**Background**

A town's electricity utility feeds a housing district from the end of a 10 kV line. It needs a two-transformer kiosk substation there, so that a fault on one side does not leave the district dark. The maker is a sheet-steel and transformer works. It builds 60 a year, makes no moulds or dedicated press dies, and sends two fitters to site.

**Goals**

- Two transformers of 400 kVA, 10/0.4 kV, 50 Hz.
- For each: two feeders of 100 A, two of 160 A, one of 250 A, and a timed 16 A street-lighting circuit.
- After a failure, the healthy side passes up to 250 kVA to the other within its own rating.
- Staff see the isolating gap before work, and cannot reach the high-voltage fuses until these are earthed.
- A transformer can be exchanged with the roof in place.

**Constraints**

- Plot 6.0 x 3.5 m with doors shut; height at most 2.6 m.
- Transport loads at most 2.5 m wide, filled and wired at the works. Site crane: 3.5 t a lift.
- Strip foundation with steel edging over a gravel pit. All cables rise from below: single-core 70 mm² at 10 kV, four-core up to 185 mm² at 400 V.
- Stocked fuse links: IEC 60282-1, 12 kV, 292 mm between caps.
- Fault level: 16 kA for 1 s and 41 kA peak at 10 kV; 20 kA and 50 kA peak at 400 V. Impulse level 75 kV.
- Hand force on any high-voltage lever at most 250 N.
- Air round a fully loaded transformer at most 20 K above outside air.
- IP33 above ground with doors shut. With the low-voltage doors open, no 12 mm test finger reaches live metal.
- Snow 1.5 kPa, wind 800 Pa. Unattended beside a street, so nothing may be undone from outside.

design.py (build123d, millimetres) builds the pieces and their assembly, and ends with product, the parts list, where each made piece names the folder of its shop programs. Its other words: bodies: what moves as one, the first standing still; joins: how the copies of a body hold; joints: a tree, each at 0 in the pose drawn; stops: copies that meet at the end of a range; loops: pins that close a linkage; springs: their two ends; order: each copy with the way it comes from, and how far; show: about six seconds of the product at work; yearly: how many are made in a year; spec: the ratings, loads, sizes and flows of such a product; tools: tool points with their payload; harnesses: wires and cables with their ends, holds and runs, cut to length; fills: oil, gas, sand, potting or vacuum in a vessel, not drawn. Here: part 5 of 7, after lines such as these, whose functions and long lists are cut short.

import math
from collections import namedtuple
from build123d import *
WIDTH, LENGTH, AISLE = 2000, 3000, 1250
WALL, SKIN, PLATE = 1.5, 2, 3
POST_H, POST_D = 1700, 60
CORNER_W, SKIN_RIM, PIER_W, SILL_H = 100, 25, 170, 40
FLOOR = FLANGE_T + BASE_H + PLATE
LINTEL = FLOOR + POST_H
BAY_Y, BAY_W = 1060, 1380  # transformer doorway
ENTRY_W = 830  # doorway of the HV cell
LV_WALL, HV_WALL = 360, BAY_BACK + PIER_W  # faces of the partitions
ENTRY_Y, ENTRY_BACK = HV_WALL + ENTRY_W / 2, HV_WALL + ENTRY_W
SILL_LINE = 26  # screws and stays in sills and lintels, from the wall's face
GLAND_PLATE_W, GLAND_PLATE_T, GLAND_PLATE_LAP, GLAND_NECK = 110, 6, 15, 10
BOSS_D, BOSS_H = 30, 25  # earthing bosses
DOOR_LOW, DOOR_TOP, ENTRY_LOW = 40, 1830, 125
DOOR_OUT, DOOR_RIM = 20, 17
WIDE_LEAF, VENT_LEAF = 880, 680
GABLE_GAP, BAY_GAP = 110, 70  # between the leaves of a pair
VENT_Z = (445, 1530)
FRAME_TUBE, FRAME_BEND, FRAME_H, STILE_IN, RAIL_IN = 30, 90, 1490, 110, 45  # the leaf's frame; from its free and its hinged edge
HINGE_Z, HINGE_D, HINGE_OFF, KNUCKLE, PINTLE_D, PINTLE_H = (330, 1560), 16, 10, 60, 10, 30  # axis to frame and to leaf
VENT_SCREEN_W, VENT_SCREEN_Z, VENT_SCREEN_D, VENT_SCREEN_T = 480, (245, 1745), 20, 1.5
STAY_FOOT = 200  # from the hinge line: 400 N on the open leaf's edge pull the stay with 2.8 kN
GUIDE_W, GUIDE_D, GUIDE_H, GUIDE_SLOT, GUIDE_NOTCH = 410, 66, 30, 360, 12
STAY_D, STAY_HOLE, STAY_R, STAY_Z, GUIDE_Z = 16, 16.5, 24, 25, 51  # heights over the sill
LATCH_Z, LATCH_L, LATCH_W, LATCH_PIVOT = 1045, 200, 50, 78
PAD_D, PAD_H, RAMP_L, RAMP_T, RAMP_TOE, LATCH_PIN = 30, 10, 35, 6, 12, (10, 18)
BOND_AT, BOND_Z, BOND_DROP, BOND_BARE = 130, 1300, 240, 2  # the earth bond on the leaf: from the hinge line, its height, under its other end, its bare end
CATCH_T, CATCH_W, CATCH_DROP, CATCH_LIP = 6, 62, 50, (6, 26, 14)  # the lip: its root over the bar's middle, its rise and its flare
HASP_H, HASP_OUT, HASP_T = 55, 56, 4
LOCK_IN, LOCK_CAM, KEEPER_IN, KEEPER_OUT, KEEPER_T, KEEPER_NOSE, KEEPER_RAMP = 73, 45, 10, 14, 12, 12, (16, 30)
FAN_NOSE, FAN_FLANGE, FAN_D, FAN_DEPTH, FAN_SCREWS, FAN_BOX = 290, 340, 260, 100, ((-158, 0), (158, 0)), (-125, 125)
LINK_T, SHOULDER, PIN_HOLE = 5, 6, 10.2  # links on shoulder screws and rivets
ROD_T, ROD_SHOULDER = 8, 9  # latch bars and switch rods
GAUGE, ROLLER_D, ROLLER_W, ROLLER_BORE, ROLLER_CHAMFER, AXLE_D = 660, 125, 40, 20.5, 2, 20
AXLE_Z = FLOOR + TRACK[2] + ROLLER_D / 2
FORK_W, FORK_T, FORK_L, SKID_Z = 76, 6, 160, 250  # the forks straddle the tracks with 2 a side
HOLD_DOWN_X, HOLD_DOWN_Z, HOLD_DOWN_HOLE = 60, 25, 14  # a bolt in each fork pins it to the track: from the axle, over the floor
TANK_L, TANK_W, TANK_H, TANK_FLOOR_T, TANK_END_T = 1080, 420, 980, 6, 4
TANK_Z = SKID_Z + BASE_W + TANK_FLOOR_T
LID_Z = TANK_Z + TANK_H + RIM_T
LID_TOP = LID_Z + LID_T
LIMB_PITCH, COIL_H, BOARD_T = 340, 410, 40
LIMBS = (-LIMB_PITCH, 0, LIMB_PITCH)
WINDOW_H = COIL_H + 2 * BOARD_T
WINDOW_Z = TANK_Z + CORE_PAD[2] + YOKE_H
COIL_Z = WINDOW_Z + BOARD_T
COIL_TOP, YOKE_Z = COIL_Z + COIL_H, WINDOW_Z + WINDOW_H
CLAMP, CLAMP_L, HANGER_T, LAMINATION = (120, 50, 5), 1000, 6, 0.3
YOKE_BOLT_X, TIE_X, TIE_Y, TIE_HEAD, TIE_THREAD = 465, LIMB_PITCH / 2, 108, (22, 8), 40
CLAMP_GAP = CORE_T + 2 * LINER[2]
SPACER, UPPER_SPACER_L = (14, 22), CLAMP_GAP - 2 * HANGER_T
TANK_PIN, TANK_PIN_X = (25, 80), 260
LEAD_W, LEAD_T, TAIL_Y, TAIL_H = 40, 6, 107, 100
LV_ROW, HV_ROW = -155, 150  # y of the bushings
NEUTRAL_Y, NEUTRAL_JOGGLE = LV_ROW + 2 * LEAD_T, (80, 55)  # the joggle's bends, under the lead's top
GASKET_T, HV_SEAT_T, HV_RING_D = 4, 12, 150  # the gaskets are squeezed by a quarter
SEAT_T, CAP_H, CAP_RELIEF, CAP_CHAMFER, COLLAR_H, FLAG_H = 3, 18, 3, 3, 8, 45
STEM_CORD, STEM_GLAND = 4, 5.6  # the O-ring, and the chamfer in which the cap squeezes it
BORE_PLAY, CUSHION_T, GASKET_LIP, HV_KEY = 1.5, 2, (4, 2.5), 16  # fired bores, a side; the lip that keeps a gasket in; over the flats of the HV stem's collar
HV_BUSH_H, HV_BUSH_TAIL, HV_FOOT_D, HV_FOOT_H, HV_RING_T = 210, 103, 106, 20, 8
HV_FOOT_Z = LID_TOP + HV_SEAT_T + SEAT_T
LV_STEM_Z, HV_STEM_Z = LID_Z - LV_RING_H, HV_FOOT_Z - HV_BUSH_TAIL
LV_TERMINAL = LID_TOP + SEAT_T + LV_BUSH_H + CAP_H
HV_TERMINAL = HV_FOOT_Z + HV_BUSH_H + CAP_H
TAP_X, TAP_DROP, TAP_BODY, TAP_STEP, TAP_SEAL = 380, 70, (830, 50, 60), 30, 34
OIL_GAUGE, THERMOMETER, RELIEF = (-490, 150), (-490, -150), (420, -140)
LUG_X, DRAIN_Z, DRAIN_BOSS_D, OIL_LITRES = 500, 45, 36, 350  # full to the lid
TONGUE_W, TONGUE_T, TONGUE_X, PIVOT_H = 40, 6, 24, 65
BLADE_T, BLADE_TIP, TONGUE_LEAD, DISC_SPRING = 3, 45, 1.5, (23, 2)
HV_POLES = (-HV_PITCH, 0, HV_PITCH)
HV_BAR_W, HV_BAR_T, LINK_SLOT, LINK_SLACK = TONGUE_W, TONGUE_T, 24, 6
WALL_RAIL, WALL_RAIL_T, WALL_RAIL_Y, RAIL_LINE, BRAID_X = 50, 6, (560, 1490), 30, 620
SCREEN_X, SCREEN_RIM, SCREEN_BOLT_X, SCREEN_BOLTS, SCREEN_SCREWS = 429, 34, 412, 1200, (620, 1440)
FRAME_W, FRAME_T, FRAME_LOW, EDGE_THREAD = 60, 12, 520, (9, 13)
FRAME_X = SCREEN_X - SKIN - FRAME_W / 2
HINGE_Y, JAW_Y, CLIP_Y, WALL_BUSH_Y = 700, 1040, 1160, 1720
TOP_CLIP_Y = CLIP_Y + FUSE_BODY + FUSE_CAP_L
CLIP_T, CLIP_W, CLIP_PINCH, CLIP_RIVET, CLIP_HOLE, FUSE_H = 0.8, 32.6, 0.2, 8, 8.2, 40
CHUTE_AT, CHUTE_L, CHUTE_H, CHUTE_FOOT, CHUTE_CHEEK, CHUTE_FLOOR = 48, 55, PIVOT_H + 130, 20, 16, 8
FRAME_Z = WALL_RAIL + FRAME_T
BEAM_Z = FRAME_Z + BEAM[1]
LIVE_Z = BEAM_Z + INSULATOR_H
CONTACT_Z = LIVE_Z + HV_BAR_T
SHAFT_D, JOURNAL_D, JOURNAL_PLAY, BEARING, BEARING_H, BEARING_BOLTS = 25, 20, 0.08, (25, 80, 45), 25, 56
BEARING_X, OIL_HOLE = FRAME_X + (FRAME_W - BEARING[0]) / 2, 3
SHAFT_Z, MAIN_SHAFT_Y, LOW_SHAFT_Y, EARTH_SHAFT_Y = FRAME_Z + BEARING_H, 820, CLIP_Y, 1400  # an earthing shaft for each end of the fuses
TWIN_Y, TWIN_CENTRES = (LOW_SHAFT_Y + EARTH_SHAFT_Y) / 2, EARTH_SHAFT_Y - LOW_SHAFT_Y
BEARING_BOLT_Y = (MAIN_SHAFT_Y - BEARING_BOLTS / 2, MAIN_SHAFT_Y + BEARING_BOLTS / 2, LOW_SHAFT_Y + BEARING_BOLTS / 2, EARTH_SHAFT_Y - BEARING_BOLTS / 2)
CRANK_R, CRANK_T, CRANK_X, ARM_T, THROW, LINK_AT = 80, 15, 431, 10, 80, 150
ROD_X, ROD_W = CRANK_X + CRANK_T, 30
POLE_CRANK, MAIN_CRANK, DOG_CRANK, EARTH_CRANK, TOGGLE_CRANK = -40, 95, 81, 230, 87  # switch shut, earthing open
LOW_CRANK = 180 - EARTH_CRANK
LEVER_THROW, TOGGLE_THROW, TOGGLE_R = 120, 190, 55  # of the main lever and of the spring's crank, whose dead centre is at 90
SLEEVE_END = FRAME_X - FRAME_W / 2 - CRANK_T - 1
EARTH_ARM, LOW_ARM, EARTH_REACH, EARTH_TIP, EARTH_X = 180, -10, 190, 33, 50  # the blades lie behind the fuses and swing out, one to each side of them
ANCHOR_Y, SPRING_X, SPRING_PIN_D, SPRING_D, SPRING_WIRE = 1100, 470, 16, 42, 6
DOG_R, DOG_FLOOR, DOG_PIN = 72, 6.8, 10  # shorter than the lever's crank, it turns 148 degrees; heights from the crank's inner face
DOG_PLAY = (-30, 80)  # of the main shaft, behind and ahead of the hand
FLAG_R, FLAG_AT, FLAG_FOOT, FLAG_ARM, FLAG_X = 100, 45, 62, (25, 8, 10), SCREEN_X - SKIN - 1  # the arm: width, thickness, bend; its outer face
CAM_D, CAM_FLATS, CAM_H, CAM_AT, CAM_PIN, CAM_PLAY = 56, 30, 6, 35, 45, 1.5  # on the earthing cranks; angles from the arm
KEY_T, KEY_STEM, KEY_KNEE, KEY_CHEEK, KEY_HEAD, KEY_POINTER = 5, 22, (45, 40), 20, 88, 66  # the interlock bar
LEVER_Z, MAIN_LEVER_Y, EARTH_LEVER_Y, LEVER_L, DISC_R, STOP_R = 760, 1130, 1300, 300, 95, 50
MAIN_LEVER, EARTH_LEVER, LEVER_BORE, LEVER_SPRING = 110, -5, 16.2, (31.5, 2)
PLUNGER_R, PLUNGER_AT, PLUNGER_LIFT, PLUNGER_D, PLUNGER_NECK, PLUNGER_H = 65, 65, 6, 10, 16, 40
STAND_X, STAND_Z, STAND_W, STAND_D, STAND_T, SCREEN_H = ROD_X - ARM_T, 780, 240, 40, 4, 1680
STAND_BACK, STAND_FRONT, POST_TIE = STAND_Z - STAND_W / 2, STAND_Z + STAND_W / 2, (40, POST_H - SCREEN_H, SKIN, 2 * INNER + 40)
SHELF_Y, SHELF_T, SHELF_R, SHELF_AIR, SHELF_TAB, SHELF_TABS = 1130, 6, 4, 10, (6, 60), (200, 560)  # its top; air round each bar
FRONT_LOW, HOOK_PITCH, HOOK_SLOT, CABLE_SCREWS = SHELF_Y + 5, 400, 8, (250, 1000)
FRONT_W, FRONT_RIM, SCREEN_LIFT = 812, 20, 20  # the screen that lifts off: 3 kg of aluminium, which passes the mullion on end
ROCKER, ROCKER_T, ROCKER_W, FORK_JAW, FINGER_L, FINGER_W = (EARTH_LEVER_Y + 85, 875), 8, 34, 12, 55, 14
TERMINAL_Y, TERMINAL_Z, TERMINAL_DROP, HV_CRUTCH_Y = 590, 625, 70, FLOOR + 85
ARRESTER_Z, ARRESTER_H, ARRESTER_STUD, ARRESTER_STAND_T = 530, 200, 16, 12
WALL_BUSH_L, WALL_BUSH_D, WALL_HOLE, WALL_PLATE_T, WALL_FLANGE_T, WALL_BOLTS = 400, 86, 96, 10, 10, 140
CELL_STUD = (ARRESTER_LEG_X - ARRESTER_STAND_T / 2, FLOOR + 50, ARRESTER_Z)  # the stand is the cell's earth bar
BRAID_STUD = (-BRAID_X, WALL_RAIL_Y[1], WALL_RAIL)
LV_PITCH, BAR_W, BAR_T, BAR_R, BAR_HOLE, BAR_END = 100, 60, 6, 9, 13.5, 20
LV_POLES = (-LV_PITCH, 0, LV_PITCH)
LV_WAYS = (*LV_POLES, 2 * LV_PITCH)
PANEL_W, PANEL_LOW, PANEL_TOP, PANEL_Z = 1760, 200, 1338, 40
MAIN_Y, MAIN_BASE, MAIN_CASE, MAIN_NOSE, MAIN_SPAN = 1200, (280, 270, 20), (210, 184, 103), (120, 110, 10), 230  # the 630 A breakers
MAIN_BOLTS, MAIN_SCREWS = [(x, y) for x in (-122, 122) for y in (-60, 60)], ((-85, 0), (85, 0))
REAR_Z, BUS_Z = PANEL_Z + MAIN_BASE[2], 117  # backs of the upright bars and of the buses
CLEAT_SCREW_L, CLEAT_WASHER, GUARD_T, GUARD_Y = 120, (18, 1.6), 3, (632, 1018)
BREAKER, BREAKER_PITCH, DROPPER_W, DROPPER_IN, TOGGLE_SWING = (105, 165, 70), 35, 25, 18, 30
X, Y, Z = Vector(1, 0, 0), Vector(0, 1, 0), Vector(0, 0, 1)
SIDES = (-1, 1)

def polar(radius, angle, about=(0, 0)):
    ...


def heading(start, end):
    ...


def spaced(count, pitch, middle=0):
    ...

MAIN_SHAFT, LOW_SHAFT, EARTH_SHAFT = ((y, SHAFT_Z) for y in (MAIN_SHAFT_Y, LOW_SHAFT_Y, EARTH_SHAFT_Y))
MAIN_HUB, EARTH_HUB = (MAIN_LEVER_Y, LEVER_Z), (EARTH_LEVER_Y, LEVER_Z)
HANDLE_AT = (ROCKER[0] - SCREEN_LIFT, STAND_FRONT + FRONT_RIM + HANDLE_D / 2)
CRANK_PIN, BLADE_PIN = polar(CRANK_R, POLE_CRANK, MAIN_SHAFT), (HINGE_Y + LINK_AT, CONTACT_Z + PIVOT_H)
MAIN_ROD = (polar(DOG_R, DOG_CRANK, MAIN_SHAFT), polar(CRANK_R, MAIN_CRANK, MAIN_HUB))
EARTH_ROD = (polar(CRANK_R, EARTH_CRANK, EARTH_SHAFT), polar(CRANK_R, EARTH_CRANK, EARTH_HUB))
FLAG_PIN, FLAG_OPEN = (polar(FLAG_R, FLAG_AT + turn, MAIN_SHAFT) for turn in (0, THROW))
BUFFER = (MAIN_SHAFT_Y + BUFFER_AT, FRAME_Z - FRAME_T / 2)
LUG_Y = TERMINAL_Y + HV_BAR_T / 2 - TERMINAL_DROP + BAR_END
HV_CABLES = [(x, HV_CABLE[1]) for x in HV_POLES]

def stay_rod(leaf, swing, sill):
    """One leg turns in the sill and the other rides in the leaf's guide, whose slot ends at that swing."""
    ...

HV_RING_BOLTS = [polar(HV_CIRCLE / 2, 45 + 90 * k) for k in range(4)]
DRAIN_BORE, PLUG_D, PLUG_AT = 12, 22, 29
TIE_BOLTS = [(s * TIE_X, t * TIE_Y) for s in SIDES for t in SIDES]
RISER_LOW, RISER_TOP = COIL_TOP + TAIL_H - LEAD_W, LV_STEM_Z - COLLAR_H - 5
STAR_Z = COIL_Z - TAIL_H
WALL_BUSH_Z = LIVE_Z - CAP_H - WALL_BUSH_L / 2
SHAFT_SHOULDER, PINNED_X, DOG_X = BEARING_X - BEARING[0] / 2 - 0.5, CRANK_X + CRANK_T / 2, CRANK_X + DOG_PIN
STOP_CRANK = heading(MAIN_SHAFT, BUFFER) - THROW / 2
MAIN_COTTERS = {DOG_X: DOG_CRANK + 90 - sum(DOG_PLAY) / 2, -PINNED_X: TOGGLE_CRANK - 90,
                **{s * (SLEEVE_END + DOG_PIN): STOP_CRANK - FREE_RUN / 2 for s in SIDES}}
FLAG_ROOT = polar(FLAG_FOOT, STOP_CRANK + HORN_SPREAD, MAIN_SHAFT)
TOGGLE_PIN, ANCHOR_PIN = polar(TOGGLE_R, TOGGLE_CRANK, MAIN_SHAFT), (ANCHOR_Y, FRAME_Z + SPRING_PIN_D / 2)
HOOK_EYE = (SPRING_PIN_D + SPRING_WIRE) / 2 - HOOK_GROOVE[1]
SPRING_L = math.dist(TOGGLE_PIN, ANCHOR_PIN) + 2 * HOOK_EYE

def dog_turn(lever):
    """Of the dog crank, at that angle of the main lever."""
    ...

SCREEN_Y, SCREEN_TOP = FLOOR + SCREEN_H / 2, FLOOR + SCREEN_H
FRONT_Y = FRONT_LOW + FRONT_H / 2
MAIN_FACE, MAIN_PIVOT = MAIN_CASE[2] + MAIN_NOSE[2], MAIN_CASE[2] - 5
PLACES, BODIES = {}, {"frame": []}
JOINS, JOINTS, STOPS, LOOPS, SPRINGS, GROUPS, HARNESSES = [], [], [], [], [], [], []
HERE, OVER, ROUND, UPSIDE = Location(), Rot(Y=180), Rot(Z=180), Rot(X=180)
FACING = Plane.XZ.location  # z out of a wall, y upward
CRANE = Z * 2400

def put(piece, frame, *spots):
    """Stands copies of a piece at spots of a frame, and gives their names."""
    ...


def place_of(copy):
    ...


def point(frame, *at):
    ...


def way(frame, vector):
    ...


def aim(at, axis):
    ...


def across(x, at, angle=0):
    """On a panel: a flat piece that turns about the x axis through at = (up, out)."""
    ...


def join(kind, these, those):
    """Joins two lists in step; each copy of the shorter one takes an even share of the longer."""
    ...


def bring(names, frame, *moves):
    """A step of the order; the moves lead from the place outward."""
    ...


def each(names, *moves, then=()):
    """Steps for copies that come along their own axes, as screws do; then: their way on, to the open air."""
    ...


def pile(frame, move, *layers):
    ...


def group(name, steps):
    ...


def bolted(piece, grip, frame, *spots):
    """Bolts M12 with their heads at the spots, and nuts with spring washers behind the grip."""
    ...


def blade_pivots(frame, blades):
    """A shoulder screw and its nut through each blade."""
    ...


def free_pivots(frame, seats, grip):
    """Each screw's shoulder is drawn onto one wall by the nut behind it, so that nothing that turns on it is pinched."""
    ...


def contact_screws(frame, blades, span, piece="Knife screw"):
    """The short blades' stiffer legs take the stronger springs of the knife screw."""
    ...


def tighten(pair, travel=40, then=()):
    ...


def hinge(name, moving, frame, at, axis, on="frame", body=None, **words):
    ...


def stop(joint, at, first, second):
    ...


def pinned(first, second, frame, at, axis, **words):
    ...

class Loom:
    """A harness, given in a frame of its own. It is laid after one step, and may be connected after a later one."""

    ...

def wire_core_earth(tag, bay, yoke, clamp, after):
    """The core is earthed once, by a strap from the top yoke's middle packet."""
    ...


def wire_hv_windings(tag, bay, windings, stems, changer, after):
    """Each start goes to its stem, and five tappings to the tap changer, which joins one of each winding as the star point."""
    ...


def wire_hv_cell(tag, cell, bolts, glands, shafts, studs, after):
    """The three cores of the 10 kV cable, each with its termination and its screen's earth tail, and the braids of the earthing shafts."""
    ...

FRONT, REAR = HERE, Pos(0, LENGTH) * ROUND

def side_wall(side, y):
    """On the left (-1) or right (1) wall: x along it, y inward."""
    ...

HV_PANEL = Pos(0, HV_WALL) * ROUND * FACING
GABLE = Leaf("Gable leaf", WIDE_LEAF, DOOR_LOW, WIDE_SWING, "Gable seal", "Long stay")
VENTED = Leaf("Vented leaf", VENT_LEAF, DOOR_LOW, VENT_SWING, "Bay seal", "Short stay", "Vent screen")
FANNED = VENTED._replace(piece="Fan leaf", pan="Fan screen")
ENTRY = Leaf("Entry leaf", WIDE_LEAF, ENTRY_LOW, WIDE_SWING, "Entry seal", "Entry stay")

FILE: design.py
def hang_leaf(name, wall, kind, side, post, reveal, shuts_on, sill, welded, freed_by, lock=(), latch=()):
    """A leaf about x = 0 of the wall, hinged on that side, with its seal, stay and earth bond. reveal: from x = 0 to the post."""
    pivot = side * (kind.width / 2 + HINGE_OFF)
    face, inside = wall * Pos(0, -DOOR_OUT) * FACING, wall * Pos(0, SKIN - DOOR_OUT)
    leaf = put(kind.piece, face, Pos(0, (kind.low + DOOR_TOP) / 2))
    seal = put(kind.seal, face, Pos(0, (kind.low + DOOR_TOP) / 2, -SKIN))
    on_guide = Pos(0, FRAME_TUBE / 2, sill + GUIDE_Z + GUIDE_H + (FRAME_TUBE + FRAME_H) / 2)
    inner = [] if kind.pan else put("Door frame", inside, on_guide * Rot(Y=90 + 90 * side))
    knuckles = [Pos(pivot, -HINGE_OFF, z) for z in HINGE_Z]
    pintles, sockets = put("Hinge pintle", wall, *knuckles), put("Hinge socket", wall, *[at * Rot(Z=90 * side) for at in knuckles])
    foot = (pivot - side * STAY_FOOT, SILL_LINE, sill)
    rider = (foot[0] - side * stay_rod(kind.width, kind.swing, 0)[-1][0], SILL_LINE, sill + GUIDE_Z + SKIN / 2)
    guide = put(kind.pan or "Stay guide", inside, Pos(Z=sill + GUIDE_Z))
    stay = put(kind.stay, wall, Pos(foot) * Rot(Z=90 + 90 * side))
    join("weld", inner + guide + sockets + welded[:1] + list(lock[:1]), leaf)
    join("weld", pintles, [post])
    join("weld", inner, guide * len(inner))
    join("glue", seal, leaf)
    bond = Loom(name + " bond", wall, "@" + name)  # its ends are lugs on welded studs
    bond.end("post", post, "weld", [(side * reveal, POST_D / 2, BOND_Z + BOND_DROP)], -X * side)
    lining, depth = (guide, VENT_SCREEN_D) if kind.pan else (leaf, 0)
    bond.end("leaf", lining[0], "weld", [(pivot - side * BOND_AT, SKIN - DOOR_OUT + depth + BOND_BARE, BOND_Z)], Y)
    bond.run("post", 350, "leaf")
    bond.wire("PE", "post.1", "leaf.1", "6 mm2 flex green-yellow")
    hinge(name, leaf + seal + inner + guide + sockets + welded, wall, (pivot, -HINGE_OFF, HINGE_Z[0]), Z * side,
          range=[0, kind.swing], after=freed_by)
    hinge(name + " stay", stay, wall, foot, Z * side, lifts_off=True)
    pinned(name, name + " stay", wall, rider, Z, type="slot", along=way(wall, X))
    stop(name, 0, seal[0], shuts_on)
    stop(name, kind.swing, guide[0], stay[0])
    inward = pile(wall, Y * 80, *filter(None, (guide, inner, seal)))
    if kind is FANNED:
        seat = inside * Pos(0, VENT_SCREEN_D, VENT_Z[1]) * FACING
        fan, screws = put("Bay fan", seat, HERE), put("Tapping screw 4.8x9.5", seat, *[Pos(x, y, -SKIN) * UPSIDE for x, y in FAN_SCREWS])
        BODIES[name] += fan + screws
        inward += pile(wall, Y * 200, fan, screws)
    door = group(name, pile(wall, -Y * 80, leaf, list(latch) or welded) + bring(sockets, wall, X * side * 40) + inward)
    hanging = bring(door, wall, Z * ((LATCH_W if latch else PINTLE_H) + 15), -Y * 200) + (bring(lock, wall, Y * 200, -X * 1200) if lock else [])
    return bring(pintles, wall, -Y * 80), bring(stay, wall, Z * FLOOR, -Y * 200) + hanging


def fit_mullion(name, wall, piece, welded_to):
    """A mullion with the latch's catch, bolted in unless it is welded to floor and header. Gives it, the welder's steps and the fitter's."""
    post = put(piece, wall, Pos(Z=FLOOR + POST_H / 2) * (HERE if welded_to else FACING))
    catch = put("Latch catch", wall, Pos(Z=LATCH_Z))
    join("weld", catch + welded_to, post)
    steps = bring(group(name + " mullion", pile(wall, -Y * 80, post, catch)), wall, -Y * 200)
    if welded_to:
        return post, catch, steps, []
    bolts = put("Bolt M8x12", wall, Pos(0, SILL_LINE, FLOOR + PLATE), Pos(0, SILL_LINE, LINTEL - PLATE) * UPSIDE)
    return post, catch, [], steps + each(bolts, Z * 60, then=[Vector(way(wall, v)) for v in (Y * 35, X * 120, -Y * 200)])


def fit_double_door(name, wall, kind, gap, doorway, posts, mullion_piece, welded_to=(), left=None):
    """Two leaves on a mullion under one swing bar. Gives the welder's steps and the fitter's."""
    post, catch, welding, fitting = fit_mullion(name, wall, mullion_piece, list(welded_to))
    pad = put("Latch pad", wall, Pos(-LATCH_PIVOT, -DOOR_OUT, LATCH_Z) * FACING)
    ramp = put("Latch ramp", wall, Plane((LATCH_PIVOT, -DOOR_OUT, LATCH_Z), x_dir=-Y, z_dir=-X).location)
    pivot = (-LATCH_PIVOT, -DOOR_OUT - PAD_H - ROD_SHOULDER / 2, LATCH_Z)
    bar, pin = put("Latch bar", wall, Pos(pivot) * FACING), put("Latch pin", wall, Pos(pivot) * FACING * Pos(Z=ROD_SHOULDER / 2))
    join("weld", pin, pad)
    latch, middle, hanging = group(name + " latch", pile(wall, -Y * 40, pad, bar, pin)), (gap + kind.width) / 2, []
    for side, hand, leaf, hung_on, welded, built in zip(SIDES, ("left", "right"), (left or kind, kind), posts, (pad + pin, ramp), (latch, ())):
        steps = hang_leaf(f"{name} {hand} door", wall * Pos(side * middle, 0), leaf, side, hung_on, doorway / 2 - middle, post[0], FLOOR, welded,
                          {name + " latch": 90}, latch=built)
        welding, hanging = welding + steps[0], steps[1] + hanging
    heel = (LATCH_PIVOT - CATCH_W / 2, -CATCH_DROP)  # swung right over, the bar meets the catch from below
    swing = round(360 + heading((0, 0), heel) - math.degrees(math.asin(LATCH_W / 2 / math.hypot(*heel))), 1)
    hinge(name + " latch", bar, wall, pivot, -Y, on=name + " left door", range=[0, swing], holds_by="hand")
    stop(name + " latch", 0, bar[0], catch[0])
    stop(name + " latch", swing, bar[0], catch[0])
    return welding, fitting + hanging


def fit_entry_door(name, wall, shell):
    """The single door of the HV cell, with padlock hasps and a cam lock."""
    upright = Plane((0, 0, LATCH_Z), x_dir=-Y, z_dir=-X).location
    on_leaf = put("Leaf hasp", wall, Pos((WIDE_LEAF - HASP_T) / 2, -DOOR_OUT) * upright)
    on_frame = put("Frame hasp", wall, Pos(WIDE_LEAF / 2 + HASP_T, 0) * upright * UPSIDE)
    keeper = put("Lock keeper", wall, Pos(ENTRY_W / 2, 0, LATCH_Z))
    keyhole = (WIDE_LEAF / 2 - LOCK_IN, -DOOR_OUT, LATCH_Z)
    body, cam = (put(piece, wall, Pos(keyhole) * FACING) for piece in ("Lock body", "Lock cam"))
    join("weld", on_frame + keeper, shell.piers[:1])
    welding, fitting = hang_leaf(name + " door", wall, ENTRY, -1, shell.jambs[2], ENTRY_W / 2, shell.piers[0], FLOOR + SILL_H, on_leaf, {name + " lock": 90}, body + cam)
    BODIES[name + " door"] += body
    hinge(name + " lock", cam, wall, keyhole, Y, on=name + " door", range=[0, 90], holds_by=body + cam)
    return welding + bring(on_frame + keeper, wall, -Y * 100), fitting


def fit_doors(tag, kiosk, shell, bridge_side):
    corners, jambs, piers = shell.corners, shell.jambs, shell.piers
    near, far = (("Aisle mullion", (shell.floors[1], header)) if s == bridge_side else ("Bay mullion",) for s, header in zip(SIDES, shell.headers))
    doors = [
        fit_entry_door(tag + " entry", kiosk * side_wall(-1, ENTRY_Y), shell),
        fit_double_door(tag + " LV", kiosk * FRONT, GABLE, GABLE_GAP, WIDTH - 2 * CORNER_W, (corners[0], corners[2]), "Gable mullion"),
        fit_double_door(tag + " near bay", kiosk * side_wall(-1, BAY_Y), VENTED, BAY_GAP, BAY_W, (piers[0], jambs[0]), *near),
        fit_double_door(tag + " far bay", kiosk * side_wall(1, BAY_Y), VENTED, BAY_GAP, BAY_W, (jambs[1], piers[1]), *far, left=FANNED),
        fit_double_door(tag + " HV", kiosk * REAR, GABLE, GABLE_GAP, WIDTH - 2 * CORNER_W, (corners[3], corners[1]), "Gable mullion"),
    ]
    return [step for door in doors for step in door[0]], [step for door in doors for step in door[1]]


def fit_tank(tag, bay):
    """The welded tank on its rollers."""
    corners = [Pos(s * GAUGE / 2, t * GAUGE / 2, AXLE_Z) for s in SIDES for t in SIDES]
    forks = put("Roller fork", bay, *[corner * (HERE if corner.position.X > 0 else ROUND) for corner in corners])
    rollers, axles = (put(piece, bay, *[corner * FACING for corner in corners]) for piece in ("Roller", "Axle"))
    skids = put("Skid", bay, *[Pos(s * GAUGE / 2, 0, SKID_Z) for s in SIDES])
    floor = put("Tank floor", bay, Pos(Z=TANK_Z))
    walls = put("Fin wall", bay, *[turn * Pos(0, TANK_W / 2, TANK_Z + TANK_H / 2) for turn in (ROUND, HERE)])
    near = bay * ROUND * Pos(TANK_L / 2, 0, TANK_Z)
    ends = put("Drain end", near, HERE) + put("Tank end", bay, Pos(TANK_L / 2, 0, TANK_Z))
    pins = put("Tank pin", bay, *[Pos(s * TANK_PIN_X, s * TIE_Y, TANK_Z) for s in SIDES])
    rim = put("Tank rim", bay, Pos(Z=TANK_Z + TANK_H))
    bosses = put("Drain boss", near, aim((TANK_END_T, 0, DRAIN_Z), X)) + put("Earth boss", near, aim((TANK_END_T, TANK_W / 3, DRAIN_Z), X))
    mouth = near * Pos(TANK_END_T + BOSS_H, 0, DRAIN_Z)
    valve, plug = put("Drain valve", mouth, Plane((0, 0, 0), x_dir=Z, z_dir=X).location), put("Drain plug", mouth, Pos(PLUG_AT, 0))
    hinge(tag + " oil drain", plug, mouth, (PLUG_AT, 0, 0), Z, range=[0, 90], holds_by=valve + plug)
    for these, those in ((skids + walls + ends + pins, floor), (walls * 2, ends), (walls + ends, rim), (forks, skids), (axles, forks), (bosses, ends[:1])):
        join("weld", these, those)
    steps = pile(bay, Z * 1100, floor, pins, walls, ends, rim) + pile(bay, -Z * 200, skids, forks, rollers) + each(bosses, Z * 60)
    steps += bring(axles[::2], bay, -Y * 100) + bring(axles[1::2], bay, Y * 100) + bring(valve + plug, near, X * 60)
    return group(tag + " tank", steps), rim, rollers, forks


def fit_active_part(tag, bay):
    """Core, windings and clamps, with the leads and stems that rise through the lid."""
    bottom, top = put("Yoke", bay, Pos(Z=WINDOW_Z) * OVER), put("Yoke", bay, Pos(Z=YOKE_Z))
    middle = bay * Pos(Z=WINDOW_Z + WINDOW_H / 2)
    limbs = put("Outer limb", middle, *[turn * Pos(LIMB_PITCH, 0) for turn in (OVER, HERE)]) + put("Middle limb", middle, HERE)
    pad = put("Core pad", bay, Pos(Z=TANK_Z))
    spacers = put("Lower spacer", bay, *[aim((s * YOKE_BOLT_X, -CLAMP_GAP / 2, WINDOW_Z - CLAMP[0] / 2), Y) for s in SIDES])
    boards = put("Pressure board", bay, Pos(Z=WINDOW_Z), Pos(Z=YOKE_Z) * OVER)
    formers, low, ducts, tubes, high = (put(piece, bay, *[Pos(x, 0, COIL_Z) for x in LIMBS])
                                        for piece in ("Coil former", "LV winding", "Duct strip", "Coil barrier", "HV winding"))
    levels = (WINDOW_Z - CLAMP[0] / 2, YOKE_Z + CLAMP[0] / 2)
    clamps = put("Yoke clamp", bay, *[turn * Pos(0, CLAMP_GAP / 2, z) for z in levels for turn in (ROUND, HERE)])
    liners = put("Yoke liner", bay, *[turn * Pos(0, CLAMP_GAP / 2, z) * FACING for z in levels for turn in (ROUND, HERE)])
    join("glue", liners, clamps)
    join("glue", liners, bottom + top)
    lower, upper = (bolted("Bolt M12x200", CLAMP_GAP + 2 * CLAMP[2], bay, *[aim((s * YOKE_BOLT_X, CLAMP_GAP / 2 + CLAMP[2], z), Y) for s in SIDES]) for z in levels)
    join("glue", limbs * 2, bottom + top)  # laced, squeezed by the clamps and varnished
    join("glue", pad, bottom)
    wire_core_earth(tag, bay, top[0], clamps[2], upper[1][-1])
    join("glue", formers + low + tubes, low + ducts + high)  # wound on with resin paper
    ties = put("Tie bolt", bay, *[Pos(x, y, YOKE_Z + CLAMP[0]) for x, y in TIE_BOLTS])
    tie_nuts = put("Bar nut", bay, *[Pos(x, y, WINDOW_Z - CLAMP[0]) * UPSIDE for x, y in TIE_BOLTS])
    starts = [put("Coil tail" if x else "Middle lead", bay, Pos(x, 0, COIL_TOP))[0] for x in LIMBS]
    finishes = put("Coil tail", bay, *[Pos(x, 0, COIL_Z) * OVER for x in LIMBS])
    row = bay * Pos(0, LV_ROW - LEAD_T, RISER_LOW)
    leads = put("Outer lead", row, *[turn * Pos(LIMB_PITCH, 0) for turn in (ROUND, HERE)])
    star = put("Star bar", bay, Pos(0, LV_ROW + LEAD_T, STAR_Z))
    neutral = put("Neutral lead", bay, Pos(LV_WAYS[3], NEUTRAL_Y, STAR_Z))
    join("glue", boards, neutral)  # banded with resin tape
    stems, rings = (put(piece, bay, *[Pos(x, LV_ROW, LV_STEM_Z) for x in LV_WAYS]) for piece in ("LV stem", "LV inner ring"))
    cushion = put("LV cushion", bay, Pos(LV_PITCH / 2, LV_ROW, LID_Z - CUSHION_T))
    rods = put("HV stem", bay, *[Pos(x, HV_ROW, HV_STEM_Z) for x in HV_POLES])
    for these, those in ((starts, low), (finishes, low), (leads, starts[::2]), (finishes + neutral, star), (stems[::2], leads), (stems[1::2], starts[1:2] + neutral)):
        join("solder", these, those)  # torch-brazed
    steps = pile(bay, CRANE, pad, bottom, limbs) + each(liners[:2], -Z * 100) + each(clamps[:2], Y * 100) + bring(spacers, bay, Z * 200) + tighten(lower, 220)
    coils = []
    for k in range(3):  # the tails are brazed before any pressboard is near; ducts, barrier and HV winding are wound on
        brazed = pile(bay, -Y * 200, [low[k]], [starts[k], finishes[k]]) + bring([formers[k]], bay, Z * 600)
        coils.append(group(f"{tag} coil {k + 1}", brazed + [{"put": [layer[k]], "in_place": "wound"} for layer in (ducts, tubes, high)]))
    steps += pile(bay, Z * 800, boards[:1], *coils, boards[1:], top, liners[2:], clamps[2:], ties) + each(tie_nuts, Z * 30)
    star_point = group(tag + " star point", pile(bay, Y * 100, star, neutral))
    steps += bring(star_point, bay, -Z * (LEAD_W + 5), -Y * 200) + bring(stems, bay, Z * 100) + bring(leads, bay, -Y * 100)
    return steps + bring(rods, bay, Y * 200) + pile(bay, Z * 200, rings, cushion), high, rods, upper


def fit_transformer(tag, kiosk, shell):
    """The active part is lowered by the lid, whose hangers carry its upper bolts, until it stands in the tank."""
    bay = kiosk * Pos(0, BAY_Y)
    tank, rim, rollers, forks = fit_tank(tag, bay)
    steps, windings, stems, yoke_bolts = fit_active_part(tag, bay)
    under, top = bay * Pos(Z=LID_Z), bay * Pos(Z=LID_TOP)
    lid = put("Tank lid", under, HERE)
    hangers = put("Core hanger", under, *[Pos(s * YOKE_BOLT_X, 0) for s in SIDES])
    spacers = put("Upper spacer", bay, *[aim((s * YOKE_BOLT_X, -UPPER_SPACER_L / 2, YOKE_Z + CLAMP[0] / 2), Y) for s in SIDES])
    lugs = put("Lid lug", top, *[Pos(s * LUG_X, 0) for s in SIDES]) + put("Bushing seat", top, Pos(0, HV_ROW))
    changer, knob = (put(piece, under, Pos(TAP_X, 0)) for piece in ("Tap changer", "Tap knob"))
    gland, o_ring = put("Thin nut M30", top, Pos(TAP_X, 0)), put("Tap seal", under, Pos(TAP_X, 0, -SEAT_T / 2))
    fittings = put("Oil gauge", top, Pos(*OIL_GAUGE)) + put("Thermometer", top, Pos(*THERMOMETER)) + put("Relief valve", top, Pos(*RELIEF))

    def bushings(low_piece, low_z, high_piece, high_z):
        return put(low_piece, bay, *[Pos(x, LV_ROW, low_z) for x in LV_WAYS]) + put(high_piece, bay, *[Pos(x, HV_ROW, high_z) for x in HV_POLES])

    seats = bushings("LV gasket", LID_TOP, "HV gasket", LID_TOP + HV_SEAT_T)
    porcelain = bushings("LV porcelain", LID_TOP + SEAT_T, "HV porcelain", HV_FOOT_Z)
    sunk = CAP_H + 0.42 * STEM_CORD
    seals = bushings("LV stem seal", LV_TERMINAL - sunk, "HV stem seal", HV_TERMINAL - sunk)
    caps = bushings("LV cap", LV_TERMINAL - CAP_H, "HV cap", HV_TERMINAL - CAP_H)
    clamp_rings = put("HV clamp ring", bay, *[Pos(x, HV_ROW, HV_FOOT_Z + HV_FOOT_H) for x in HV_POLES])
    ring_bolts = put("Bolt M10x40", bay, *[Pos(x + u, HV_ROW + v, HV_FOOT_Z + HV_FOOT_H + HV_RING_T) for x in HV_POLES for u, v in HV_RING_BOLTS])
    join("weld", hangers + lugs + rim, lid)  # the seal weld is ground off to untank
    wire_hv_windings(tag, bay, windings, stems, changer[0], yoke_bolts[1][-1])
    hinge(tag + " tap changer", knob, top, (TAP_X, 0, 0), Z, range=[-2 * TAP_STEP, 2 * TAP_STEP], holds_by=changer + knob)
    cover = group(tag + " lid", pile(bay, Z * 100, lid, lugs) + pile(bay, -Z * 150, hangers, o_ring, changer + knob) + each(gland, Z * 80))
    steps += bring(cover, bay, Z * 600) + bring(spacers[:1], bay, -X * 200) + bring(spacers[1:], bay, X * 200) + tighten(yoke_bolts, 220)
    steps += pile(bay, Z * 400, seats, porcelain, clamp_rings, ring_bolts, seals, caps)  # while the stems can still be reached from below
    whole = group(tag + " transformer", pile(bay, Z * 1100, tank, group(tag + " active part", steps)) + bring(fittings, bay, Z * 400))

    hold_downs = [put("Bolt M12x20", place_of(fork), Pos(HOLD_DOWN_X, -FORK_W / 2, FLOOR + HOLD_DOWN_Z - AXLE_Z) * FACING)[0] for fork in forks]
    join("rests", rollers[::2] + rollers[1::2], shell.tracks)
    steps = bring(whole, bay, X * math.copysign(1800, kiosk.position.X)) + each(hold_downs, Z * 30)
    on_tank = (-TANK_L / 2 - TANK_END_T - BOSS_H, -TANK_W / 3, TANK_Z + DRAIN_Z)
    stud = put("Bolt M12x20", bay, aim(on_tank, -X))
    strap = Loom(tag + " tank earth", bay, stud[0])
    strap.end("tank", stud[0], "ring M12", [on_tank], -Z, row=-X)
    strap.end("body", shell.floors[1], "weld", [(on_tank[0] - 60, on_tank[1], FLOOR)], Z)  # a lug on a welded stud
    strap.run("tank", 250, "body")
    strap.wire("PE", "tank.1", "body.1", "50 mm2 flex green-yellow")
    return steps + each(stud, Z * 40)


def fit_glands(kiosk, piece, y, cables, floor):
    plate = put(piece, kiosk, Pos(0, y, FLOOR))
    join("weld", plate, [floor])
    return plate, [put(f"Cable gland {cable}", kiosk, Pos(x, y, FLOOR + GLAND_PLATE_T))[0] for x, cable in cables]


def fit_hv_poles(name, cell):
    """Three poles, each from the cable's terminal over blade and fuse clip. Gives the cranks, the clips and the steps."""
    poles = [Pos(x, 0) for x in HV_POLES]

    def row(piece, *spots):
        return put(piece, cell, *[pole * spot for spot in spots for pole in poles])

    levels = (HINGE_Y, JAW_Y, TOP_CLIP_Y)
    insulators = row("Post insulator", *[Pos(0, y, BEAM_Z) for y in levels])
    terminals, jaws = row("Terminal bar", Pos(0, HINGE_Y, CONTACT_Z)), row("Arcing jaw", Pos(0, JAW_Y, CONTACT_Z))
    contact_bolts = row("Bolt M12x30", *[Pos(0, y, CONTACT_Z) for y in levels[:2]])
    chutes, chute_bolts = row("Arc chute", Pos(0, JAW_Y + CHUTE_AT, CONTACT_Z)), row("Bolt M6x20", Pos(0, JAW_Y + CHUTE_AT, LIVE_Z) * UPSIDE)
    clips = row("Lower clip", Pos(0, CLIP_Y, CONTACT_Z))
    clip_rivets = row("Clip rivet", Pos(0, CLIP_Y, CONTACT_Z + CLIP_T))

    pivot, crank_face = (HINGE_Y, CONTACT_Z + PIVOT_H), TONGUE_X - SHOULDER / 2
    blades = row("Long blade", across(TONGUE_X, pivot))
    pivots = blade_pivots(cell, [pole * across(TONGUE_X, pivot) for pole in poles])
    pinches = contact_screws(cell, [pole * across(TONGUE_X, pivot) for pole in poles], JAW_Y - HINGE_Y, "Contact screw")
    links = row("Pole link", across(TONGUE_X, CRANK_PIN, heading(CRANK_PIN, BLADE_PIN)))
    pins = free_pivots(cell, [pole * across(TONGUE_X - TONGUE_T / 2, BLADE_PIN) for pole in poles], BLADE_T)
    cranks, screws = row("Pole crank", across(crank_face - ARM_T / 2, MAIN_SHAFT, POLE_CRANK)), row("Shoulder screw", across(crank_face, CRANK_PIN))
    BODIES[name + " sleeve"] += cranks + screws
    for k, x in enumerate(HV_POLES):
        blade, link = f"{name} blade {k + 1}", f"{name} link {k + 1}"
        hinge(blade, [blades[k], pivots[0][k], pivots[1][k], pinches[k], pins[0][k], pins[1][k]], cell, (x + TONGUE_X, *pivot), X)
        hinge(link, [links[k]], cell, (x + TONGUE_X, *CRANK_PIN), X, on=name + " sleeve")
        pinned(link, blade, cell, (x + TONGUE_X, *BLADE_PIN), X)

    riveted = [group(f"{name} jaw {k + 1}", pile(cell, Z * 100, *[[copy] for copy in pole])) for k, pole in enumerate(zip(jaws, clips, clip_rivets))]
    fixed = pile(cell, Z * 200, insulators, terminals, *riveted, contact_bolts) + bring(chutes, cell, Y * 20, Z * 200) + each(chute_bolts, Z * 21, Y * -40)
    moving = bring(blades, cell, Z * 200) + tighten(pivots) + each(links, Y * 20, X * 300) + each(screws + pinches, Z * 40) + tighten(pins)
    return cranks, clips, fixed, moving


def cross_pins(cell, centre, cotters):
    return put("Cross pin", cell, *[across(x, centre, angle) * Rot(Y=90) for x, angle in cotters.items()])


Drive = namedtuple("Drive", "welding fitting")
OFF_DOGS = round(TOGGLE_THROW - dog_turn(LEVER_THROW), 2)  # the main shaft ahead of its crank, with the switch open
TAKE_UP, STRIKE_LEVER, SNAP_LEVER = 21, 91.6, 102  # of the lever: its dog has the shaft; it has turned the free run; the spring is past dead centre


def fit_hand_drive(name, cell, pieces, hub, ends, throw, driven, post, holds_by=None, **words):
    """A lever on the drive post, and its rod to the crank of the driven body. ends: those of the rod, the crank's first."""
    (lever_piece, rod_piece, arm), (near, far), plane = pieces, ends, ROD_X + ROD_SHOULDER / 2
    lever, grip = put(lever_piece, cell, across(ROD_X - ARM_T / 2, hub)), put("Lever grip", cell, across(ROD_X, polar(LEVER_L, arm, hub)))
    pin, nut = put("Lever pin", cell, across(STAND_X, hub)), put("Bar nut", cell, across(STAND_X - STAND_T, hub) * UPSIDE)
    limit = put("Stop pin", cell, across(ROD_X - 21, polar(STOP_R, 270, hub)))
    rod = put(rod_piece, cell, across(plane, near, heading(near, far)))
    screws = put("Rod screw", cell, across(ROD_X, near), across(ROD_X, far))
    join("weld", limit, post)
    hinge(name, lever + grip + screws[1:], cell, (ROD_X - ARM_T / 2, *hub), X * math.copysign(1, throw), range=[0, abs(throw)], holds_by=holds_by or pin + lever, **words)
    BODIES[driven] += screws[:1]
    hinge(name + " rod", rod, cell, (plane, *far), X, on=name)
    pinned(name + " rod", driven, cell, (plane, *near), X)
    for at in (0, abs(throw)):
        stop(name, at, lever[0], limit[0])
    fitting = pile(cell, X * 50, lever, pin + grip) + each(nut, Z * 70, then=[Y * 500])
    return Drive(bring(limit, cell, X * 40), fitting + [step for part in (rod, screws) for step in bring(part, cell, X * 150, Z * 1200)])


def fit_main_switch(name, cell, buffers, post):
    """Shaft, sleeve, spring and drive. Gives the lower fuse clips, the steps of the fixed contacts, the shaft's group, the steps of the blades, and the drive."""
    shaft, pins = put("Main shaft", cell, across(0, MAIN_SHAFT)), cross_pins(cell, MAIN_SHAFT, MAIN_COTTERS)
    bearings = put("Shaft bearing", cell, *[Pos(s * BEARING_X, MAIN_SHAFT_Y, FRAME_Z) for s in SIDES])
    end = put("Dog crank", cell, across(PINNED_X, MAIN_SHAFT, DOG_CRANK))
    toggle, horn = put("Toggle crank", cell, across(-PINNED_X, MAIN_SHAFT, TOGGLE_CRANK)), put("Toggle pin", cell, across(-SPRING_X, TOGGLE_PIN))
    line = across(-SPRING_X, TOGGLE_PIN, heading(TOGGLE_PIN, ANCHOR_PIN)) * Pos(-HOOK_EYE, 0)
    spring = put("Toggle spring", cell, line * Rot(Y=90) * Rot(Z=90))
    sleeve = put("Blade sleeve", cell, across(-SLEEVE_END, MAIN_SHAFT))
    struck = put("Stop crank", cell, *[across(0, MAIN_SHAFT, STOP_CRANK) * turn * Pos(Z=SLEEVE_END + CRANK_T / 2) for turn in (UPSIDE, HERE)])
    flag = put("Flag arm", cell, across(FLAG_X, FLAG_ROOT, heading(FLAG_ROOT, FLAG_PIN)))
    hinge(name + " crank", end[:], cell, (PINNED_X, *MAIN_SHAFT), X)
    hinge(name + " dogs", shaft + pins + toggle + horn, cell, (PINNED_X, *MAIN_SHAFT), X, name + " crank", name + " shaft", range=list(DOG_PLAY), after={name: TAKE_UP})
    hinge(name + " sleeve", sleeve + struck + flag, cell, (SLEEVE_END + DOG_FLOOR / 2, *MAIN_SHAFT), X, range=[0, THROW],
          after={name: STRIKE_LEVER}, holds_by=[struck[1], pins[3]])
    SPRINGS.append({"copy": spring[0], "from": [name + " shaft", point(cell * line, 0, 0)], "to": ["frame", point(cell * line, SPRING_L, 0)]})
    for play, at in zip(DOG_PLAY, (0, THROW)):
        stop(name + " dogs", play, pins[0], end[0])
        stop(name + " sleeve", at, struck[0], buffers[0])
    drive = fit_hand_drive(name, cell, ("Main lever", "Main rod", MAIN_LEVER), MAIN_HUB, MAIN_ROD, LEVER_THROW, name + " crank", post)
    cranks, clips, fixed, moving = fit_hv_poles(name, cell)
    join("press", pins, shaft)
    join("press", pins[1:2], toggle)
    for these, those in ((cranks + struck, sleeve), (flag, struck[1:]), (horn, toggle)):
        join("weld", these, those)
    cranked = group(name + " sleeve", pile(cell, X * 900, sleeve, *[[c] for c in cranks]) + each(struck, Z * 40) + bring(flag, cell, X * 40))
    whole = group(name + " shaft", pile(cell, X * 900, shaft, cranked) + each(pins[2:], Z * 50) + bring(bearings[:1], cell, -X * 100) + bring(bearings[1:], cell, X * 100))
    fitting = bring(group(name + " toggle", pile(cell, -X * 40, toggle, horn)), cell, -X * 40) + bring(end, cell, X * 40)
    fitting += [step for side, pin in zip(SIDES, pins) for step in each([pin], Z * 50, then=[X * side * 60, Y * 1200])]
    return clips, fixed, whole, moving, drive._replace(fitting=fitting + bring(spring, cell, -X * 60) + drive.fitting)


def fit_earthing_switch(name, cell, sleeve, post, freed_by):
    """Two shafts on one rod earth both ends of the fuses; a bar from the blades' sleeve locks the lower one. Gives the shafts, their group and the drive."""
    bearings = put("Twin bearing", cell, *[Pos(s * BEARING_X, TWIN_Y, FRAME_Z) for s in SIDES])
    shafts, brazed, cranks, pins = [], [], [], []
    for level, centre, side, arm, angle in (("upper", EARTH_SHAFT, 1, EARTH_ARM, EARTH_CRANK), ("lower", LOW_SHAFT, -1, LOW_ARM, LOW_CRANK)):
        swung = [across(x + side * EARTH_X, centre, arm) for x in HV_POLES]
        shaft, knives, pinches = put("Earthing shaft", cell, across(0, centre, angle)), put("Short blade", cell, *swung), contact_screws(cell, swung, EARTH_REACH)
        end, pin = put("Drive crank", cell, across(PINNED_X, centre, angle)), cross_pins(cell, centre, {PINNED_X: angle + CAM_PIN + 180})
        join("solder", knives, shaft)  # torch-brazed
        join("press", shaft + end, pin)
        hinge(f"{name} {level} shaft", shaft + knives + pinches + end + pin, cell, (PINNED_X, *centre), -X * side)
        brazed += group(f"{name} {level} shaft", pile(cell, X * 900, shaft, *[[knife] for knife in knives]) + each(pinches, Z * 40))
        shafts, cranks, pins = shafts + shaft, cranks + end, pins + pin
    whole = group(name, pile(cell, X * 100, bearings[:1], brazed, bearings[1:]))

    index, rider = across(ROD_X, polar(PLUNGER_R, PLUNGER_AT, EARTH_HUB)), polar(CRANK_R, LOW_CRANK, LOW_SHAFT)
    barrel, plunger = put("Plunger body", cell, index), put("Plunger pin", cell, index)
    drive = fit_hand_drive(name, cell, ("Earthing lever", "Earthing rod", EARTH_LEVER), EARTH_HUB, EARTH_ROD, -THROW, name + " upper shaft", post, plunger + post, after=freed_by)
    hinge(name + " plunger", plunger, cell * index, (0, 0, 0), Z, on=name, type="slide", range=[0, PLUNGER_LIFT])
    pinned(name + " rod", name + " lower shaft", cell, (ROD_X + ROD_SHOULDER / 2, *rider), X, type="slot", along=way(cell, Y))

    plane, slant = FLAG_X + ROD_SHOULDER - KEY_T / 2 - 0.3, heading(FLAG_PIN, LOW_SHAFT)
    bar, screws = put("Interlock bar", cell, across(plane, FLAG_PIN, slant)), put("Rod screw", cell, across(FLAG_X, FLAG_PIN), across(ROD_X, rider))
    hinge(name + " interlock", bar, cell, (plane, *FLAG_PIN), X, on=sleeve)
    pinned(name + " interlock", name + " lower shaft", cell, (plane, *LOW_SHAFT), X, type="slot", along=way(cell, Vector(0, *polar(1, slant))))
    for body, more in ((name, barrel), (sleeve, screws[:1]), (name + " lower shaft", screws[1:])):
        BODIES[body] += more
    fitting = pile(cell, X * 40, bar, screws[:1], cranks) + each(pins, Z * 55), drive.fitting + pile(cell, X * 40, screws[1:], barrel + plunger)
    return shafts, whole, drive._replace(fitting=fitting)

def fit_hv_screens(name, cell, post, tie, freed_by):
    """Three fixed screens, and one before the fuses that lifts off its hooks only when they are earthed. Gives the steps before and after the drives."""
    sides = [put(piece, cell, Pos(s * SCREEN_X, 0)) for piece, s in zip(("Side screen", "Drive screen"), SIDES)]
    bolts = put("Screw M5x8", cell, *[Pos(s * SCREEN_BOLT_X, y, STAND_BACK - SKIN) * UPSIDE for s in SIDES for y in spaced(2, SCREEN_BOLTS, SCREEN_Y)])
    outer = put("Screw M5x8", cell, *[aim((s * SCREEN_X, y, FRAME_Z - FRAME_T / 2), X * s) for s in SIDES for y in SCREEN_SCREWS])
    lower = put("Cable screen", cell, Pos(Z=STAND_FRONT))
    screws = put("Screw M5x8", cell, *[Pos(s * SCREEN_BOLT_X, y, STAND_FRONT + SKIN) for s in SIDES for y in CABLE_SCREWS])
    front, handle = put("Front screen", cell, Pos(0, FRONT_Y, STAND_FRONT + FRONT_RIM)), put("Screen handle", cell, Pos(0, *HANDLE_AT))
    rocker, plane = put("Interlock rocker", cell, across(STAND_X, ROCKER)), STAND_X + ROCKER_T / 2
    screw, nut = free_pivots(cell, [across(STAND_X, ROCKER)], STAND_T)
    join("weld", handle, front)
    hook = ((FRONT_W - SKIN) / 2, FRONT_Y + HOOK_PITCH / 2, STAND_FRONT - STAND_T / 2)
    hinge(name, front + handle, cell, hook, Y, type="slide", range=[0, SCREEN_LIFT], after=freed_by, lifts_off=True, holds_by="hand")
    hinge(name + " rocker", rocker, cell, (plane, *ROCKER), -X)
    pinned(name + " rocker", name, cell, (plane, *HANDLE_AT), X, type="slot", along=way(cell, Vector(0, *polar(1, heading(ROCKER, HANDLE_AT)))))
    stop(name, 0, front[0], post[0])
    stop(name, SCREEN_LIFT, front[0], tie)
    bolting = [step for s, side in zip(SIDES, sides) for step in bring(side, cell, X * s * 150, Z * 1200)] + each(outer, Z * 30)
    bolting += bring(bolts[:2], cell, -Z * 30, X * 60, Z * 1200) + bring(bolts[2:], cell, -Z * 30, -X * 60, Z * 1200)
    hanging = pile(cell, Z * 400, lower, screws) + each(nut, Z * 60, then=[Y * 400])
    hanging += bring(group(name, pile(cell, Z * 60, front, handle)), cell, Y * (SCREEN_LIFT - 1), Z * 400)
    return bolting, hanging + pile(cell, X * 40, rocker, screw)


def fit_hv_cell(tag, kiosk, shell):
    """Gives the welder's steps and the fitter's."""
    cell, switch, earthing = kiosk * HV_PANEL, tag + " HV switch", tag + " earthing switch"
    rails = put("Wall rail", cell, *[Pos(0, y - RAIL_LINE, WALL_RAIL) * OVER for y in WALL_RAIL_Y])
    plate, hood = put("Bushing plate", cell, Pos(0, WALL_BUSH_Y)), put("Cell hood", cell, Pos(0, SCREEN_TOP))
    stand = put("Arrester stand", cell, Pos(0, TERMINAL_Y - ARRESTER_H, ARRESTER_Z))
    uprights = [Plane((s * STAND_X, SCREEN_Y, STAND_Z), x_dir=-Z, z_dir=Y * s).location for s in SIDES]
    posts = [put(piece, cell, at) for piece, at in zip(("Screen post", "Drive post"), uprights)]
    plugs = put("Post plate", cell, *[Pos(0, MAIN_LEVER_Y + 20 - SCREEN_Y) * at * Pos(0, STAND_T) for at in uprights])
    tie = put("Post tie", cell, Plane((-POST_TIE[3] / 2, LINTEL - POST_TIE[1] / 2, STAND_FRONT), x_dir=Z, z_dir=X).location)
    bars = put("Frame bar", cell, *[Pos(Z=BUFFER[1]) * turn * Pos(FRAME_X, 0) for turn in (OVER, HERE)])
    buffers = put("Buffer", cell, *[across(s * (SLEEVE_END + CRANK_T / 2), BUFFER) for s in SIDES])
    join("glue", buffers, bars)
    beams = put("Insulator beam", cell, *[Pos(0, y, BEAM_Z) for y in (HINGE_Y, JAW_Y, TOP_CLIP_Y)])
    shelf = put("Fuse shelf", cell, Pos(0, SHELF_Y - SHELF_T) * Rot(X=-90))
    anchor = put("Anchor pin", cell, across(-SPRING_X, ANCHOR_PIN))
    frame_bolts = put("Bolt M10x20", cell, *[Pos(s * FRAME_X, y, WALL_RAIL - WALL_RAIL_T) * UPSIDE for s in SIDES for y in WALL_RAIL_Y])

    opened = {switch: LEVER_THROW, switch + " sleeve": THROW, switch + " dogs": OFF_DOGS, earthing + " plunger": PLUNGER_LIFT}
    lower_clips, fixed, main_shaft, moving, main = fit_main_switch(switch, cell, buffers, posts[1])
    shafts, earth_shafts, earth = fit_earthing_switch(earthing, cell, switch + " sleeve", posts[1], opened)
    bearing_bolts = put("Bolt M8x55", cell, *[Pos(s * BEARING_X, y, FRAME_Z + BEARING[2]) for s in SIDES for y in BEARING_BOLT_Y])

    row = [Pos(x, WALL_BUSH_Y) for x in HV_POLES]
    porcelain, rods = (put(piece, cell, *[at * Pos(Z=WALL_BUSH_Z) for at in row]) for piece in ("Wall porcelain", "Wall rod"))
    flanges = put("Wall flange", cell, *[at * Pos(Z=WALL_PLATE_T) for at in row])
    ends = [at * Pos(Z=WALL_BUSH_Z) * turn * Pos(Z=WALL_BUSH_L / 2) for turn in (HERE, UPSIDE) for at in row]
    caps, rod_nuts = put("HV cap", cell, *ends), put("Bar nut", cell, *[end * Pos(Z=CAP_H + HV_BAR_T) for end in ends])
    flange_bolts = put("Bolt M10x20", cell, *[at * Pos(s * WALL_BOLTS / 2, 0, WALL_PLATE_T + WALL_FLANGE_T) for at in row for s in SIDES])
    join("glue", flanges, porcelain)  # set in cement
    links = put("HV link", kiosk, *[Pos(x, BAY_Y + HV_ROW, HV_TERMINAL) for x in HV_POLES])
    stud_nuts = put("Bar nut", kiosk, *[Pos(x, BAY_Y + HV_ROW, HV_TERMINAL + HV_BAR_T) for x in HV_POLES])
    fuse_bars, clips, clip_bolts = (put(piece, cell, *[Pos(x, TOP_CLIP_Y, z) for x in HV_POLES])
                                    for piece, z in (("Fuse bar", LIVE_Z), ("Upper clip", CONTACT_Z), ("Bolt M12x30", CONTACT_Z + CLIP_T)))
    fuses = put("HV fuse", cell, *[aim((x, (CLIP_Y + TOP_CLIP_Y) / 2, CONTACT_Z + FUSE_H), Y) for x in HV_POLES])
    join("clamp", lower_clips + clips, fuses * 2)
    arresters = put("Surge arrester", cell, *[aim((x, TERMINAL_Y - ARRESTER_H, ARRESTER_Z), Y) for x in HV_POLES])
    above = put("Bolt M12x20", cell, *[aim((x, TERMINAL_Y + HV_BAR_T, ARRESTER_Z), Y) for x in HV_POLES])

    screens = fit_hv_screens(tag + " HV screen", cell, posts[1], tie[0], opened | {earthing: THROW})
    for these, those in ((rails + plate + hood, shell.hv_partition), (stand + posts[0] + posts[1], shell.floors[2:]), (beams * 2, bars), (anchor, bars[:1]),
                         (posts[0] + posts[1] + shell.headers + hood, tie), (plugs, posts[0] + posts[1])):
        join("weld", these, those)

    gear = group(switch, pile(cell, Z * 200, bars, anchor, beams, earth_shafts) + fixed + bring(buffers[:1], cell, X * 40) + bring(buffers[1:], cell, -X * 40)
                 + bring(main_shaft, cell, Z * 500) + each(bearing_bolts, Z * 80) + moving + bring(shelf, cell, Z * 700))
    bushings = [group(f"{tag} wall bushing {k + 1}", pile(cell, Z * 480, [porcelain[k]], [flanges[k]], [rods[k]]) + each(caps[k::3], Z * 40)) for k in range(3)]
    lugs = bolted("Bar bolt", HV_BAR_T, cell, *[Pos(x, LUG_Y, TERMINAL_Z - HV_BAR_T / 2) * UPSIDE for x in HV_POLES])
    entry, glands = fit_glands(kiosk, "HV gland plate", HV_WALL + TERMINAL_Z, HV_CABLES[::-1], shell.floors[2])
    studs = put("Terminal bolt", cell, Pos(BRAID_STUD), aim(CELL_STUD, -X))  # on spots that are masked from the paint
    wire_hv_cell(tag, cell, lugs[0], glands, shafts, studs, lugs[1][-1])
    out = Z * 1200
    welding = bring(rails, cell, X * WIDTH) + bring(hood, cell, -Y * 200, out) + bring(plate, cell, Z * 100, -Y * 100, out) + pile(cell, out, stand, entry)
    welding += bring(tie, cell, -Y * 100, -X * 30, -Z * 300, X * WIDTH) + bring(posts[0] + posts[1], cell, out)
    welding += each(plugs, Y * 60, then=[Y * 500]) + main.welding + earth.welding
    fitting = pile(cell, Z * 1400, *bushings) + each(flange_bolts, Z * 40) + bring(arresters, cell, Y * (ARRESTER_STUD + 5), out)
    fitting += bring(gear, cell, X * 1600) + bring(frame_bolts, cell, -Z * 22, Y * 40, X * 1600)
    fitting += each(above, Z * 40) + pile(cell, out, fuse_bars, clips, clip_bolts + rod_nuts[:3], fuses)
    fitting += bring(links, kiosk, -Y * (LINK_SLOT - 1), Z * 40) + bring(stud_nuts, kiosk, Z * 30, X * WIDTH)
    fitting += each(rod_nuts[3:] + glands + studs[1:], Z * 30) + tighten(lugs)
    fitting += screens[0] + each(studs[:1], Z * 50) + earth.fitting[0] + main.fitting + earth.fitting[1] + screens[1]
    return welding, fitting


def fit_main_breaker(name, board, kind, x, cover_piece, off):
    """A 630 A breaker; off: its toggle's angle as drawn. Gives the steps for the breaker, for its bars' bolts and for its cover."""
    pivot, at = (MAIN_Y, PANEL_Z + MAIN_PIVOT), board * Pos(x, MAIN_Y, PANEL_Z)
    case, toggle = put(kind + " breaker", at, HERE), put(kind + " toggle", board, across(x, pivot, 90 - TOGGLE_SWING / 2 + off))
    fixings = put("Bolt M6x30", at, *[Pos(u, v, MAIN_BASE[2]) for u, v in MAIN_BOLTS])
    terminals = put("Terminal bolt", at, *[Pos(u, v, MAIN_BASE[2] + BAR_T) for u in LV_POLES for v in spaced(2, MAIN_SPAN)])
    cover, screws = put(cover_piece, board, Pos(x, 0)), put("Screw M5x8", at, *[Pos(u, v, MAIN_CASE[2] + GUARD_T) for u, v in MAIN_SCREWS])
    hinge(name, toggle, board, (x, *pivot), X, range=[-off, TOGGLE_SWING - off], holds_by=case + toggle)
    covering = bring(cover, board, Z * 150, -X * math.copysign(CORNER_W, x), Z * 400) + bring(screws, board, Z * 600)
    return pile(board, Z * 600, case + toggle, fixings), bring(terminals, board, Z * 600), covering


def lap_bolts(board, spots):
    return bolted("Bar bolt", 2 * BAR_T, board, *[Pos(x, y, BUS_Z + BAR_T) for x, y in spots])
